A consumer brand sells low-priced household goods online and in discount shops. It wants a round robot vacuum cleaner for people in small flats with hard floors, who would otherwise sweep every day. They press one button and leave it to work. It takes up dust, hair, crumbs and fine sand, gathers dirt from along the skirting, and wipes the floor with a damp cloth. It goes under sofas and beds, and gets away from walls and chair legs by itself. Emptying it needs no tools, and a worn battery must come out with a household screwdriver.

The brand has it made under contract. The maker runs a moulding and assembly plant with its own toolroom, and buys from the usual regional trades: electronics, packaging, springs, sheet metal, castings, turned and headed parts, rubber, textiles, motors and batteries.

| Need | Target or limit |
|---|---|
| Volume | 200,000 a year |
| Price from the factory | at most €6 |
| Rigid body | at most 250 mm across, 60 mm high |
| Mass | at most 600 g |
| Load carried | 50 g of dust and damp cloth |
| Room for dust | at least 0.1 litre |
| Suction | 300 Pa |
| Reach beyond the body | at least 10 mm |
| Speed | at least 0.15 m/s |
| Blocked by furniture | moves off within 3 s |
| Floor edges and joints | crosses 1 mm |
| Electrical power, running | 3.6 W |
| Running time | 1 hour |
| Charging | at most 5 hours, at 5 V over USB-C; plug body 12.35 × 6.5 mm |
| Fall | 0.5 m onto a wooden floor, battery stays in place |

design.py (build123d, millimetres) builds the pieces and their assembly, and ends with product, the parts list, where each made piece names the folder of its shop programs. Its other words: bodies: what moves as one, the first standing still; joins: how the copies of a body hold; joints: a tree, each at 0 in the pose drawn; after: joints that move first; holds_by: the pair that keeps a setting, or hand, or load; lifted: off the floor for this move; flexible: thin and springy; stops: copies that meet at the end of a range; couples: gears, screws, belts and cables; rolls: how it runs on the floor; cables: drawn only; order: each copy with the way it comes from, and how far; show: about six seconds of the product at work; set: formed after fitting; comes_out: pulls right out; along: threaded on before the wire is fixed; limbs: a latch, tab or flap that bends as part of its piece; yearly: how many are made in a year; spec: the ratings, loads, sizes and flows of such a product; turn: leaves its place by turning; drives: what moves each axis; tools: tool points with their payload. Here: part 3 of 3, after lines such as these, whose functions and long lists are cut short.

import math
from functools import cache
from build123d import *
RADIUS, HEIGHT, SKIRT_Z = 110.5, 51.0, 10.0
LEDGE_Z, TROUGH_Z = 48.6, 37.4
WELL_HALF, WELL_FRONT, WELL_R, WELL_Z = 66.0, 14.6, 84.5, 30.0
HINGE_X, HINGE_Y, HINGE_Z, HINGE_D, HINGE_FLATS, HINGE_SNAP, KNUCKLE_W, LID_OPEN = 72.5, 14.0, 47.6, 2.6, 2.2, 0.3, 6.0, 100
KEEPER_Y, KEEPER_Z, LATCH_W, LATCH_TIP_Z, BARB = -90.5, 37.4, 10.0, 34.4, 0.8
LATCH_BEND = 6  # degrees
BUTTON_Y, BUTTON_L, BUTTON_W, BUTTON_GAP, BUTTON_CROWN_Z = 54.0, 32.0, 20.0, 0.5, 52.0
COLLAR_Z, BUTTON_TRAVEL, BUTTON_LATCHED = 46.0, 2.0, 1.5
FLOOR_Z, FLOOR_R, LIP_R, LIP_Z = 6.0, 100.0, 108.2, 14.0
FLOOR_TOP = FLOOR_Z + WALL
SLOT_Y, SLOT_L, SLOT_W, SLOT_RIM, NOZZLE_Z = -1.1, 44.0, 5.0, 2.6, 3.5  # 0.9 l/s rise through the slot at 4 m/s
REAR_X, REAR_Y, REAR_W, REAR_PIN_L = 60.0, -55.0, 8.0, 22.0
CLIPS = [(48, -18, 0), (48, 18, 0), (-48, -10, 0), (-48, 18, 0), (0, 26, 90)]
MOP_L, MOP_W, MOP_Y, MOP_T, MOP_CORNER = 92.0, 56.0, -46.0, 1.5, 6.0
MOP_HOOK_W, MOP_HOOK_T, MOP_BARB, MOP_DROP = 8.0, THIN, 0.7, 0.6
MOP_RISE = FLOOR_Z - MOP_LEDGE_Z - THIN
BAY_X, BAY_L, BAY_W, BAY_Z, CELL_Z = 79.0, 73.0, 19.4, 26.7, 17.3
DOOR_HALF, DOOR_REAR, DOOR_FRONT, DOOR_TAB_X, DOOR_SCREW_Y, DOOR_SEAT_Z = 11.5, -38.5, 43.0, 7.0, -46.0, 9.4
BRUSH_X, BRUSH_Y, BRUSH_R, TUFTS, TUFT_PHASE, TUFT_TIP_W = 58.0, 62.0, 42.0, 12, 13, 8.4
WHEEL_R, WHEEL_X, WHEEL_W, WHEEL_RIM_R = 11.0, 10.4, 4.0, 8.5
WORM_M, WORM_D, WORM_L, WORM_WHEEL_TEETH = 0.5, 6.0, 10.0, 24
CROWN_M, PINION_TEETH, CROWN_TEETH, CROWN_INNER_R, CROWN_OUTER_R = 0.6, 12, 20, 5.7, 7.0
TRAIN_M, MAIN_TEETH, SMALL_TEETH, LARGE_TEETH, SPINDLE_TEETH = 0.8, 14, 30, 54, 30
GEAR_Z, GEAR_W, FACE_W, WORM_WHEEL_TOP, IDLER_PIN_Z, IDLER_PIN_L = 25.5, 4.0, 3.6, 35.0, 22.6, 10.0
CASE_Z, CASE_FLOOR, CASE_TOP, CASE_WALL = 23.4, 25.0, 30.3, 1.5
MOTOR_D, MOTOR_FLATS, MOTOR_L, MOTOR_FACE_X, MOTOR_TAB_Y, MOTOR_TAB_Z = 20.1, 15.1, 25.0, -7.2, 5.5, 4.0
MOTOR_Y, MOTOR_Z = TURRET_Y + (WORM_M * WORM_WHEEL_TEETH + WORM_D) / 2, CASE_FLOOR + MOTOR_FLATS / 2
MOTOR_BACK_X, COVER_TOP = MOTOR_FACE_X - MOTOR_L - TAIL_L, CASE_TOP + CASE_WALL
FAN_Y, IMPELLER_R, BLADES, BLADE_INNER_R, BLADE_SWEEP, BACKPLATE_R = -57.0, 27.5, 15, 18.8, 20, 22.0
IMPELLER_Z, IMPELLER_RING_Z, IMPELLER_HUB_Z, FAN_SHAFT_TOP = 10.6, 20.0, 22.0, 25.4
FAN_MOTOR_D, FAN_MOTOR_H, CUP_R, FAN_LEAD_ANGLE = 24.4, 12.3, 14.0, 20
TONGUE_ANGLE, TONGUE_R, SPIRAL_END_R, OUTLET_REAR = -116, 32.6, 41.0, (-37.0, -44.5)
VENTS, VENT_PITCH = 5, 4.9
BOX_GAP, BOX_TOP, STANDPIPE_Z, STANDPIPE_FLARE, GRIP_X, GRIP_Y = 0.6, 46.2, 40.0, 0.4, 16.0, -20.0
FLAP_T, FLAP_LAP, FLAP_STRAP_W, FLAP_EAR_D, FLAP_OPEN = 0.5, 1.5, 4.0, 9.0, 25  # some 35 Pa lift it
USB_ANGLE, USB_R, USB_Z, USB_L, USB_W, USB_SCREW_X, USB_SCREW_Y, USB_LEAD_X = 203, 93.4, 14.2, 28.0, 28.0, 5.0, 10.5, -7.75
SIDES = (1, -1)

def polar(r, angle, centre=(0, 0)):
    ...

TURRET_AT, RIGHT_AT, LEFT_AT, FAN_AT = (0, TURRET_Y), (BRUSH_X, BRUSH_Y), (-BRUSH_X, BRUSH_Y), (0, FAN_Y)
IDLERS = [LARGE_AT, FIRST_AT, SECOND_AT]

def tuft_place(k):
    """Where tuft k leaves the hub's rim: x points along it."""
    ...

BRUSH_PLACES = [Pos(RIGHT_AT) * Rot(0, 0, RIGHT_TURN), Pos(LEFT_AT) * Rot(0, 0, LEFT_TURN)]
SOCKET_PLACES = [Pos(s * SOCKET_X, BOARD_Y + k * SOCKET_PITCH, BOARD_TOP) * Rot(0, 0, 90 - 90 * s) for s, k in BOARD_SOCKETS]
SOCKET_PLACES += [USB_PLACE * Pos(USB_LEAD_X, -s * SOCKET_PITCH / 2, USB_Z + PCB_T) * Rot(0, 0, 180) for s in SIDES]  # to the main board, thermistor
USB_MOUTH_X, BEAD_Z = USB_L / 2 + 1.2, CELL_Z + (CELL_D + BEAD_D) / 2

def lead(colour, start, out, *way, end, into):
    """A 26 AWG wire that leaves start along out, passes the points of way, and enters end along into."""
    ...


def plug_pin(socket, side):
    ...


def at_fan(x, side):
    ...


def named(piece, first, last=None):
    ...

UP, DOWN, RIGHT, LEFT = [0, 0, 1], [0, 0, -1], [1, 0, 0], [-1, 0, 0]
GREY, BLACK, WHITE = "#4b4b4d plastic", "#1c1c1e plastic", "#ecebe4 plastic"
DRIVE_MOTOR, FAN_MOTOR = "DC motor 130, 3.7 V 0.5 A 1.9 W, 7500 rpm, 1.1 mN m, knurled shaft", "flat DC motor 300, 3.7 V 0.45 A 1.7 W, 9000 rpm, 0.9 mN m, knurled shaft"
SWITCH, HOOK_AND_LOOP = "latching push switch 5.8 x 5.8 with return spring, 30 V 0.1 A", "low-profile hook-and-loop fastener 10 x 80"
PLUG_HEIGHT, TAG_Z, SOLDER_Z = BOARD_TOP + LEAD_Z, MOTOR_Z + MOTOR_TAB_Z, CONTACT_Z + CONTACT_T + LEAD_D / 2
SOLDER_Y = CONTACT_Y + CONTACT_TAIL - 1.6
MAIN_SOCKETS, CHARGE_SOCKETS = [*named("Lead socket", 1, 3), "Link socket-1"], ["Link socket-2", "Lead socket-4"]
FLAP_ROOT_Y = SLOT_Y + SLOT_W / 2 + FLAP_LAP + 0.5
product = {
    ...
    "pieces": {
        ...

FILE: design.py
        "Fan motor shaft": {"bought": FAN_MOTOR, "material": "steel", "finish": "steel", "grams": 0.4},
        "Cell": {"bought": "CELL 18650", "finish": "#b98ad0 plastic", "grams": 40},
        "Thermistor": {"bought": "NTC thermistor 10 k, epoxy bead 3 x 5", "material": "bakelite", "finish": BLACK, "grams": 0.07},
        "Switch": {"bought": SWITCH, "material": "PA6", "finish": BLACK, "grams": 0.4},
        "Switch plunger": {"bought": SWITCH, "material": "acetal (POM)", "finish": "blue plastic", "grams": 0.1},
        "USB socket": {"bought": "USB-C socket GCT USB4125, 6 pins, 5 V 3 A", "material": "steel", "finish": "steel", "grams": 0.7},
        "Lead socket": {"bought": "JST PH socket S2B-PH-K, 2 A", "material": "PA6", "finish": WHITE, "grams": 0.2},
        "Lead plug": {"bought": "JST PH plug PHR-2, 2 A", "material": "PA6", "finish": WHITE, "grams": 0.1},
        "Link socket": {"bought": "JST PH socket S3B-PH-K, 2 A", "material": "PA6", "finish": WHITE, "grams": 0.3},
        "Link plug": {"bought": "JST PH plug PHR-3, 2 A", "material": "PA6", "finish": WHITE, "grams": 0.15},
        "Tuft": {"bought": "bristle tuft of nylon filament 0.18, with its staple", "material": "PA6", "finish": "#2e2e30 plastic", "grams": 0.08, "flexible": True},
        "Hook patch": {"bought": HOOK_AND_LOOP, "material": "fabric", "finish": "black fabric", "grams": 0.3},
        "Loop patch": {"bought": HOOK_AND_LOOP, "material": "fabric", "finish": "white fabric", "grams": 0.2},
        "Thrust washer": {"bought": "NYLON M4"},
        "Idler pin": {"bought": "ISO2338 2x10"},
        "Wheel pin": {"bought": "ISO2338 2x22"},
        "Screw": {"bought": "TAPPING 2.3x8"},
        "Short screw": {"bought": "TAPPING 2.3x6"},
        "Shell screw": {"bought": "TAPPING 2.6x10"},
    },
    "bodies": {
        "body": ["Chassis-1"],
        "turret": ["Turret body-1", "Turret cap-1", *named("Screw", 1, 2)],
        "axle": ["Axle-1", "Crown gear-1", *named("Drive wheel", 1, 2), *named("Tyre", 1, 2)],
        "turret shaft": ["Turret shaft-1", "Pinion-1", "Main gear-1"],
        "drive rotor": ["Drive motor shaft-1", "Worm-1"],
        "large idler": ["Large idler-1"],
        "first idler": ["Small idler-1"],
        "second idler": ["Small idler-2"],
        "right brush": ["Brush spindle-1", "Brush hub-1", *named("Tuft", 1, TUFTS)],
        "left brush": ["Brush spindle-2", "Brush hub-2", *named("Tuft", TUFTS + 1, 2 * TUFTS)],
        "right rear wheel": ["Rear wheel-1"],
        "left rear wheel": ["Rear wheel-2"],
        "fan": ["Fan motor shaft-1", "Impeller-1"],
        "lid": ["Lid-1"],
        "button": ["Button-1", "Switch plunger-1"],
        "dust box": ["Dust box-1", "Dust cover-1", "Filter-1", "Inlet flap-1"],
        "mop": ["Mop plate-1", "Mop cloth-1", *named("Hook patch", 1, 2), *named("Loop patch", 1, 2)],
    },
    "joins": [
        ["Worm-1", "Drive motor shaft-1", "press"], ["Main gear-1", "Turret shaft-1", "press"], ["Pinion-1", "Turret shaft-1", "press"], ["Crown gear-1", "Axle-1", "press"],
        *[[wheel, "Axle-1", "press"] for wheel in named("Drive wheel", 1, 2)],
        *[[f"Tyre-{k}", f"Drive wheel-{k}", "press"] for k in (1, 2)],
        *[[pin, "Gear case-1", "press"] for pin in named("Idler pin", 1, 3)],
        *[[f"Brush hub-{k}", f"Brush spindle-{k}", "snap"] for k in (1, 2)],
        *[[f"Tuft-{k + 1}", f"Brush hub-{k // TUFTS + 1}", "press"] for k in range(2 * TUFTS)],
        *[[pin, "Chassis-1", "snap"] for pin in named("Wheel pin", 1, 2)],
        ["Fan motor-1", "Motor cup-1", "press"], ["Motor cup-1", "Chassis-1", "snap"], ["Impeller-1", "Fan motor shaft-1", "press"],
        ["Fan gasket-1", "Fan cover-1", "glue"], ["Inlet gasket-1", "Chassis-1", "glue"], ["Thermistor-1", "Chassis-1", "glue"],
        ["Lid-1", "Top shell-1", "snap"], ["Dust cover-1", "Dust box-1", "snap"], ["Filter-1", "Dust box-1", "press"], ["Dust box-1", "Inlet flap-1", "stake"], ["Mop plate-1", "Chassis-1", "snap"],
        ["Button-1", "Switch plunger-1", "press"], ["Switch-1", "Main board-1", "solder"], ["USB socket-1", "Charge board-1", "solder"],
        *[[socket, "Main board-1", "solder"] for socket in MAIN_SOCKETS], *[[socket, "Charge board-1", "solder"] for socket in CHARGE_SOCKETS],
        *[[socket.replace("socket", "plug"), socket, "press"] for socket in MAIN_SOCKETS + CHARGE_SOCKETS],  # held by their contacts and friction lock
        *[[patch, "Mop plate-1", "glue"] for patch in named("Hook patch", 1, 2)],
        *[[patch, "Mop cloth-1", "sew"] for patch in named("Loop patch", 1, 2)],
        ["Mop plate-1", "Mop cloth-1", "rests"],  # the plate lies on the cloth, and its weight is all that presses it to the floor
    ],
    "joints": [
        {"name": "swivel", "type": "hinge", "on": "body", "moves": "turret", "at": [*TURRET_AT, CASE_Z], "axis": UP},
        {"name": "drive wheels", "type": "hinge", "on": "turret", "moves": "axle", "at": [*TURRET_AT, WHEEL_R], "axis": LEFT},
        {"name": "turret shaft", "type": "hinge", "on": "body", "moves": "turret shaft", "at": [*TURRET_AT, GEAR_Z], "axis": UP},
        {"name": "drive rotor", "type": "hinge", "on": "body", "moves": "drive rotor", "at": [MOTOR_FACE_X, MOTOR_Y, MOTOR_Z], "axis": RIGHT},
        *[{"name": name, "type": "hinge", "on": "body", "moves": name, "at": [*at, GEAR_Z], "axis": UP}
          for name, at in zip(("large idler", "first idler", "second idler", "right brush", "left brush"), (*IDLERS, RIGHT_AT, LEFT_AT))],
        *[{"name": name, "type": "hinge", "on": "body", "moves": name, "at": [s * REAR_X, REAR_Y, WHEEL_R], "axis": LEFT} for name, s in zip(("right rear wheel", "left rear wheel"), SIDES)],
        {"name": "fan", "type": "hinge", "on": "body", "moves": "fan", "at": [*FAN_AT, IMPELLER_HUB_Z], "axis": UP},
        {"name": "button", "type": "slide", "on": "body", "moves": "button", "at": [0, BUTTON_Y, COLLAR_Z], "axis": DOWN, "range": [0, BUTTON_TRAVEL], "holds_by": ["Switch plunger-1", "Switch-1"]},
        {"name": "lid", "type": "hinge", "on": "body", "moves": "lid", "at": [0, HINGE_Y, HINGE_Z], "axis": LEFT, "range": [0, LID_OPEN], "after": {"latch": LATCH_BEND}, "holds_by": "hand"},  # latched shut, and leaning past centre on its stop when open
        {"name": "dust box", "type": "slide", "on": "body", "moves": "dust box", "at": [0, GRIP_Y, WELL_Z], "axis": UP, "range": [0, 40], "comes_out": True, "holds_by": "hand", "after": {"latch": LATCH_BEND, "lid": LID_OPEN}},
        {"name": "mop", "type": "slide", "on": "body", "moves": "mop", "at": [0, MOP_Y, FLOOR_Z], "axis": UP, "range": [-MOP_DROP, MOP_RISE], "holds_by": "load", "lifted": True},  # the floor carries it; it hangs on its hooks when the robot is lifted
    ],
    "limbs": [
        {"name": "latch", "of": "Lid-1", "box": [[-LATCH_W, KEEPER_Y - 1, LATCH_TIP_Z - 1], [LATCH_W, KEEPER_Y + 3, LEDGE_Z]], "at": [0, KEEPER_Y + 1, LEDGE_Z], "axis": RIGHT, "range": [0, LATCH_BEND]},
        {"name": "flap", "of": "Inlet flap-1", "box": [[-SLOT_L, SLOT_Y - SLOT_W, -1], [SLOT_L, FLAP_ROOT_Y, 1]], "at": [0, FLAP_ROOT_Y, STANDPIPE_Z + FLAP_T / 2], "axis": LEFT, "range": [0, FLAP_OPEN]},
    ],
    "stops": [
        {"joint": "lid", "at": 0, "between": ["Lid-1", "Top shell-1"]}, {"joint": "lid", "at": LID_OPEN, "between": ["Lid-1", "Top shell-1"]},
        {"joint": "button", "at": 0, "between": ["Button-1", "Top shell-1"]}, {"joint": "button", "at": BUTTON_TRAVEL, "between": ["Switch plunger-1", "Switch-1"]},
        {"joint": "dust box", "at": 0, "between": ["Dust box-1", "Top shell-1"]},
        *[{"joint": "mop", "at": end, "between": ["Mop plate-1", "Chassis-1"]} for end in (-MOP_DROP, MOP_RISE)],
    ],
    "couples": [
        {"follows": "turret shaft", "drive": "drive wheels", "ratio": CROWN_TEETH / PINION_TEETH, "between": ["Pinion-1", "Crown gear-1"]},
        {"follows": "drive rotor", "drive": "turret shaft", "ratio": WORM_WHEEL_TEETH, "between": ["Worm-1", "Main gear-1"]},
        {"follows": "large idler", "drive": "turret shaft", "ratio": -MAIN_TEETH / LARGE_TEETH, "between": ["Large idler-1", "Main gear-1"]},
        {"follows": "right brush", "drive": "large idler", "ratio": -LARGE_TEETH / SPINDLE_TEETH, "between": ["Brush spindle-1", "Large idler-1"]},
        {"follows": "first idler", "drive": "turret shaft", "ratio": -MAIN_TEETH / SMALL_TEETH, "between": ["Small idler-1", "Main gear-1"]},
        {"follows": "second idler", "drive": "first idler", "ratio": -1, "between": ["Small idler-2", "Small idler-1"]},
        {"follows": "left brush", "drive": "second idler", "ratio": -SMALL_TEETH / SPINDLE_TEETH, "between": ["Brush spindle-2", "Small idler-2"]},
    ],
    "rolls": {"along": [0, 1, 0], "wheels": [["drive wheels", "Tyre-1", "Tyre-2"], ["right rear wheel", "Rear wheel-1"], ["left rear wheel", "Rear wheel-2"]], "driven_by": "drive wheels"},
    # The motor's 1.1 mN m (4 stalled) through 40:1 at 45 % gives 20 mN m, which wheels and brushes share; 188 rpm on 22 mm tyres is 0.22 m/s.
    "drives": [
        {"joint": "drive wheels", "by": ["Drive motor-1", "Drive motor shaft-1"], "rated": 0.012, "peak": 0.06, "speed": 1125},
        {"joint": "fan", "by": ["Fan motor-1", "Fan motor shaft-1"], "rated": 0.0009, "peak": 0.003, "speed": 54000},
    ],
    "tools": [{"on": "Dust box-1", "at": [0, GRIP_Y, WELL_Z], "payload_kg": 0.05}],
    # Rail VBAT: one 18650 cell, 3.7 V 1500 mAh, 1.0 A running, through contacts, J1, protection (U2, Q2, Q3) and a 2 A resettable fuse.
    # Each motor starts with 1.45 A on a full cell. The fan starts 0.1 s after the drive, which by then takes 0.5 A: 1.95 A at most.
    # Rail VM: VBAT through the P-channel transistor Q1, which the START switch turns on; the same button is the stop, and cuts both motors.
    # Rail 5 V: USB-C socket, 0.5 A, to the charger on the charge board, whose 4.2 V go by the red and black wires to J4; the grey pair brings it the cell's thermistor.
    # The orange wire takes the 5 V to Q6, which holds both motors off while it charges, however START stands.
    # Drive motor (wheels, swivel, brushes), 0.5 A: J3, switched by Q4, by the white (plus) and blue pair.
    # Fan motor, 0.45 A: J2, switched by Q5, by the yellow (plus) and green pair. Each plus wire goes to the tag that turns its motor's joint forward.
    # Stall cut-out: U3 watches a shunt under each motor, and latches both off in half a second when one takes over 0.75 A (stalled: 1.2 A).
    # There are no brakes, encoders or other sensors, and no wire enters the turret.
    # The wires are soldered to the contacts, the motors' tags and the thermistor, and crimped in the plugs; the joints are not drawn
    "cables": [
        lead("red", (BAY_X, SOLDER_Y, SOLDER_Z), (-1, 0.3, 0.2), (68, 52, 35.5), (54, 58.5, PLUG_HEIGHT + 2.5), end=plug_pin(0, -1), into=LEFT),
        lead("black", (BAY_X, -SOLDER_Y, SOLDER_Z), (1, 0, 0.2), (86, -38, 32), (85, -10, 31), (85, 22, 31), (84, 38, 36), (76, 54, 40), (60, 61, PLUG_HEIGHT), end=plug_pin(0, 1), into=LEFT),
        *[lead("grey", (BAY_X + 0.65 * s, 0, BEAD_Z + 0.3), (0, 1, 0.15), (BAY_X + 0.65 * s, 10, 30.5), (74 + 0.5 * s, 25 + 0.5 * s, 31), (62, 26 + 0.7 * s, 22), (44, 26 + 0.7 * s, 11),
               (CLIPS[4][0], CLIPS[4][1] + 0.65 * s, 9), (-38, 26 + 0.7 * s, 10.5), (CLIPS[3][0] - 0.65 * s, CLIPS[3][1] - 2, 11), (CLIPS[2][0] - 0.65 * s, CLIPS[2][1], 11), (-57, -27.5 + s, 14),
               end=plug_pin(5, s), into=polar(1, USB_ANGLE)) for s in SIDES],
        *[lead(colour, at_fan(13.4, s), polar(1, FAN_LEAD_ANGLE), at_fan(BACKPLATE_R - 1, 0.8 * s), at_fan(39, s), (CLIPS[0][0] - 0.65 * s, CLIPS[0][1] - 12, 9), (CLIPS[0][0] - 0.65 * s, CLIPS[0][1], 9), (CLIPS[1][0] - 0.65 * s, CLIPS[1][1], 9),
               (50 - 0.8 * s, 31, 16), (52 - s, 34, 31), (48 - s, 39.5 - 0.7 * s, 39.5), end=plug_pin(1, -s), into=LEFT) for colour, s in zip(("yellow", "green"), SIDES)],
        lead("white", (MOTOR_BACK_X, MOTOR_Y - MOTOR_TAB_Y, TAG_Z), LEFT, (-42, 77, TAG_Z + 0.5), (-46, 69, 39), (-43, 62.5, 41), end=plug_pin(2, -1), into=RIGHT),
        lead("blue", (MOTOR_BACK_X, MOTOR_Y + MOTOR_TAB_Y, TAG_Z), LEFT, (-43, 86.5, TAG_Z + 0.5), (-50, 70, 39), (-45, 61, 41), end=plug_pin(2, 1), into=RIGHT),
        *[lead(colour, plug_pin(4, -2 * k), polar(1, USB_ANGLE + 180), (-62, -22.5, 14 + 1.3 * k), (-52, -18 + 1.3 * k, z + 0.5), (CLIPS[2][0] - 0.65 * k, CLIPS[2][1] + 2, z), (CLIPS[3][0] - 0.65 * k, CLIPS[3][1], z),
               (-51 - 1.3 * k, 31, 16), (-53 - 1.4 * k, 34, 31), (-48 - k, 39.5 + 1.4 * k, 39.5), end=plug_pin(3, -2 * k), into=RIGHT) for colour, k, z in (("red", 1, 9), ("black", 0, 10), ("orange", -1, 9))],
    ],
    "order": [
        {"group": "wheel set", "steps": [
            {"put": ["Axle-1"]},
            {"put": ["Crown gear-1"], "from": RIGHT, "travel": 25},
            *[step for k, way in ((1, RIGHT), (2, LEFT)) for step in ({"put": [f"Drive wheel-{k}"], "from": way, "travel": 10}, {"put": [f"Tyre-{k}"], "from": way, "travel": 10})]]},
        {"group": "turret shaft", "steps": [
            {"put": ["Turret shaft-1"]},
            {"put": ["Pinion-1"], "from": DOWN, "travel": 15}]},
        {"group": "turret", "steps": [
            {"put": ["Turret body-1"]},
            {"put": ["@turret shaft"], "from": DOWN, "travel": 35},
            {"put": ["Thrust washer-1"], "from": UP, "travel": 20}]},
        {"group": "drive motor", "steps": [
            {"put": ["Drive motor-1", "Drive motor shaft-1"]},
            {"put": ["Worm-1"], "from": RIGHT, "travel": 12}]},
        {"group": "drive", "steps": [
            {"put": ["Gear case-1"]},
            {"put": named("Idler pin", 1, 3), "from": UP, "travel": 15},
            {"put": ["@turret"], "from": DOWN, "travel": 25},
            {"put": ["Large idler-1", "Small idler-1"], "from": UP, "travel": 15},
            {"put": ["Main gear-1"], "from": UP, "travel": 18},  # pressed on while the turret is open for an anvil, and each idler is still free to turn
            {"put": ["Small idler-2"], "from": UP, "travel": 15},
            {"put": named("Brush spindle", 1, 2), "from": UP, "travel": 32},
            {"put": ["@wheel set"], "from": DOWN, "travel": 25},
            {"put": ["Turret cap-1"], "from": DOWN, "travel": 15},
            {"put": named("Screw", 1, 2), "from": DOWN, "travel": 20},
            {"put": ["@drive motor"], "from": UP, "travel": 20},
            {"put": ["Gear cover-1"], "from": UP, "travel": 15},
            {"put": named("Screw", 3, 7), "from": UP, "travel": 20}]},
        {"group": "fan motor", "steps": [
            {"put": ["Fan motor-1", "Fan motor shaft-1"]},
            {"put": ["Motor cup-1"], "from": UP, "travel": 22}]},
        {"group": "main board", "steps": [
            {"put": ["Main board-1"]},
            {"put": MAIN_SOCKETS, "from": UP, "travel": 10},
            {"put": ["Switch-1", "Switch plunger-1"], "from": UP, "travel": 10}]},
        {"group": "charge board", "steps": [
            {"put": ["Charge board-1"]},
            {"put": ["USB socket-1", *CHARGE_SOCKETS], "from": UP, "travel": 10}]},
        {"group": "dust box", "steps": [
            {"put": ["Dust box-1"]},
            {"put": ["Inlet flap-1"], "from": UP, "travel": 15},
            {"put": ["Filter-1"], "from": UP, "travel": 20},
            {"put": ["Dust cover-1"], "from": UP, "travel": 20}]},
        *[step for k in (1, 2) for step in (
            {"group": f"brush {k}", "steps": [
                {"put": [f"Brush hub-{k}"]},
                *[{"put": [f"Tuft-{(k - 1) * TUFTS + n + 1}"], "from": list((BRUSH_PLACES[k - 1] * tuft_place(n)).x_axis.direction), "travel": 6} for n in range(TUFTS)]]},
            {"group": f"rear wheel {k}", "steps": [
                {"put": [f"Wheel pin-{k}"]},
                {"put": [f"Rear wheel-{k}"], "from": RIGHT, "travel": 18}]})],
        {"group": "mop", "steps": [
            {"put": ["Mop plate-1"]},
            *[{"put": [f"Hook patch-{k}", f"Loop patch-{k}"], "from": DOWN, "travel": 10} for k in (1, 2)],
            {"put": ["Mop cloth-1"], "from": DOWN, "travel": 10}]},
        {"put": ["Chassis-1"]},
        {"put": ["@drive"], "from": UP, "travel": 40},
        {"put": named("Screw", 8, 11), "from": UP, "travel": 25},
        {"put": ["@rear wheel 1"], "from": DOWN, "travel": 20},
        {"put": ["@rear wheel 2"], "from": DOWN, "travel": 20},
        {"put": ["Scraper lip-1"], "from": UP, "travel": 20},
        {"put": ["Inlet strip-1"], "from": UP, "travel": 15},
        {"put": named("Short screw", 1, 3), "from": UP, "travel": 15},
        {"put": ["@fan motor"], "from": UP, "travel": 25},
        {"put": ["Impeller-1"], "from": UP, "travel": 20},
        {"put": ["Fan cover-1"], "from": UP, "travel": 20},
        {"put": named("Screw", 12, 15), "from": UP, "travel": 15},
        {"put": ["Fan gasket-1", "Inlet gasket-1"], "from": UP, "travel": 20},
        {"put": [*named("Cell contact", 1, 2), "Thermistor-1"], "from": UP, "travel": 20},
        {"put": named("Short screw", 4, 5), "from": UP, "travel": 15},
        {"put": ["@charge board"], "from": UP, "travel": 20},
        {"put": named("Screw", 16, 17), "from": UP, "travel": 15},
        {"put": ["@main board"], "from": UP, "travel": 15},
        {"put": named("Screw", 19, 20), "from": UP, "travel": 15},
        *[{"put": [socket.replace("socket", "plug")], "from": list(place.x_axis.direction), "travel": 8} for socket, place in zip(MAIN_SOCKETS + CHARGE_SOCKETS, SOCKET_PLACES)],
        {"put": ["Button-1"], "from": UP, "travel": 10},
        {"put": ["Top shell-1"], "from": UP, "travel": 50},
        {"put": named("Shell screw", 1, 6), "from": DOWN, "travel": 40},
        {"put": ["Cell-1"], "from": DOWN, "travel": 30},
        {"put": ["Cell door-1"], "turn": {"at": [BAY_X, DOOR_FRONT + 2, FLOOR_TOP], "axis": RIGHT, "angle": 12}, "path": [[0, -4, -0.85], [0, 0, -15]]},
        {"put": ["Screw-18"], "from": DOWN, "travel": 15},
        {"put": ["@dust box"], "from": UP, "travel": 40},
        {"put": ["Lid-1"], "from": UP, "travel": 20},
        {"put": ["@brush 1"], "from": DOWN, "travel": 15},
        {"put": ["@brush 2"], "from": DOWN, "travel": 15},
        {"put": ["@mop"], "from": DOWN, "travel": 15},
    ],
    "show": [
        {"move": {"button": BUTTON_TRAVEL}, "seconds": 0.2},
        {"move": {"button": BUTTON_LATCHED, "flap": FLAP_OPEN}, "light": True, "seconds": 0.2},
        {"move": {"drive wheels": 1080, "fan": 3600}, "seconds": 1.8, "steady": True},
        {"move": {"swivel": 360, "drive wheels": 1440, "fan": 5400}, "seconds": 1, "steady": True},
        {"move": {"drive wheels": 1980, "fan": 7200}, "seconds": 0.9, "steady": True},
        {"move": {"button": BUTTON_TRAVEL}, "seconds": 0.2},
        {"move": {"button": 0, "flap": 0}, "light": False, "seconds": 0.2},
        {"move": {"latch": LATCH_BEND}, "seconds": 0.1},
        {"move": {"lid": LID_OPEN}, "seconds": 0.8},
        {"move": {"dust box": 40}, "seconds": 0.7},
    ],
    "spec": {
        "size": [2 * RADIUS, 2 * RADIUS, BUTTON_CROWN_Z],
        "grams": 500,
        "volts": 3.7, "watts": 3.6, "run_hours": 1,
        "flows": [{"of": "air", "bar": 0.003, "in": [0, SLOT_Y, FLOOR_TOP], "out": [-SPIRAL_END_R + 3.2 + 2 * VENT_PITCH, FAN_Y - 32, FLOOR_TOP], "open": {"flap": FLAP_OPEN}, "bore": 3}],
    },
}
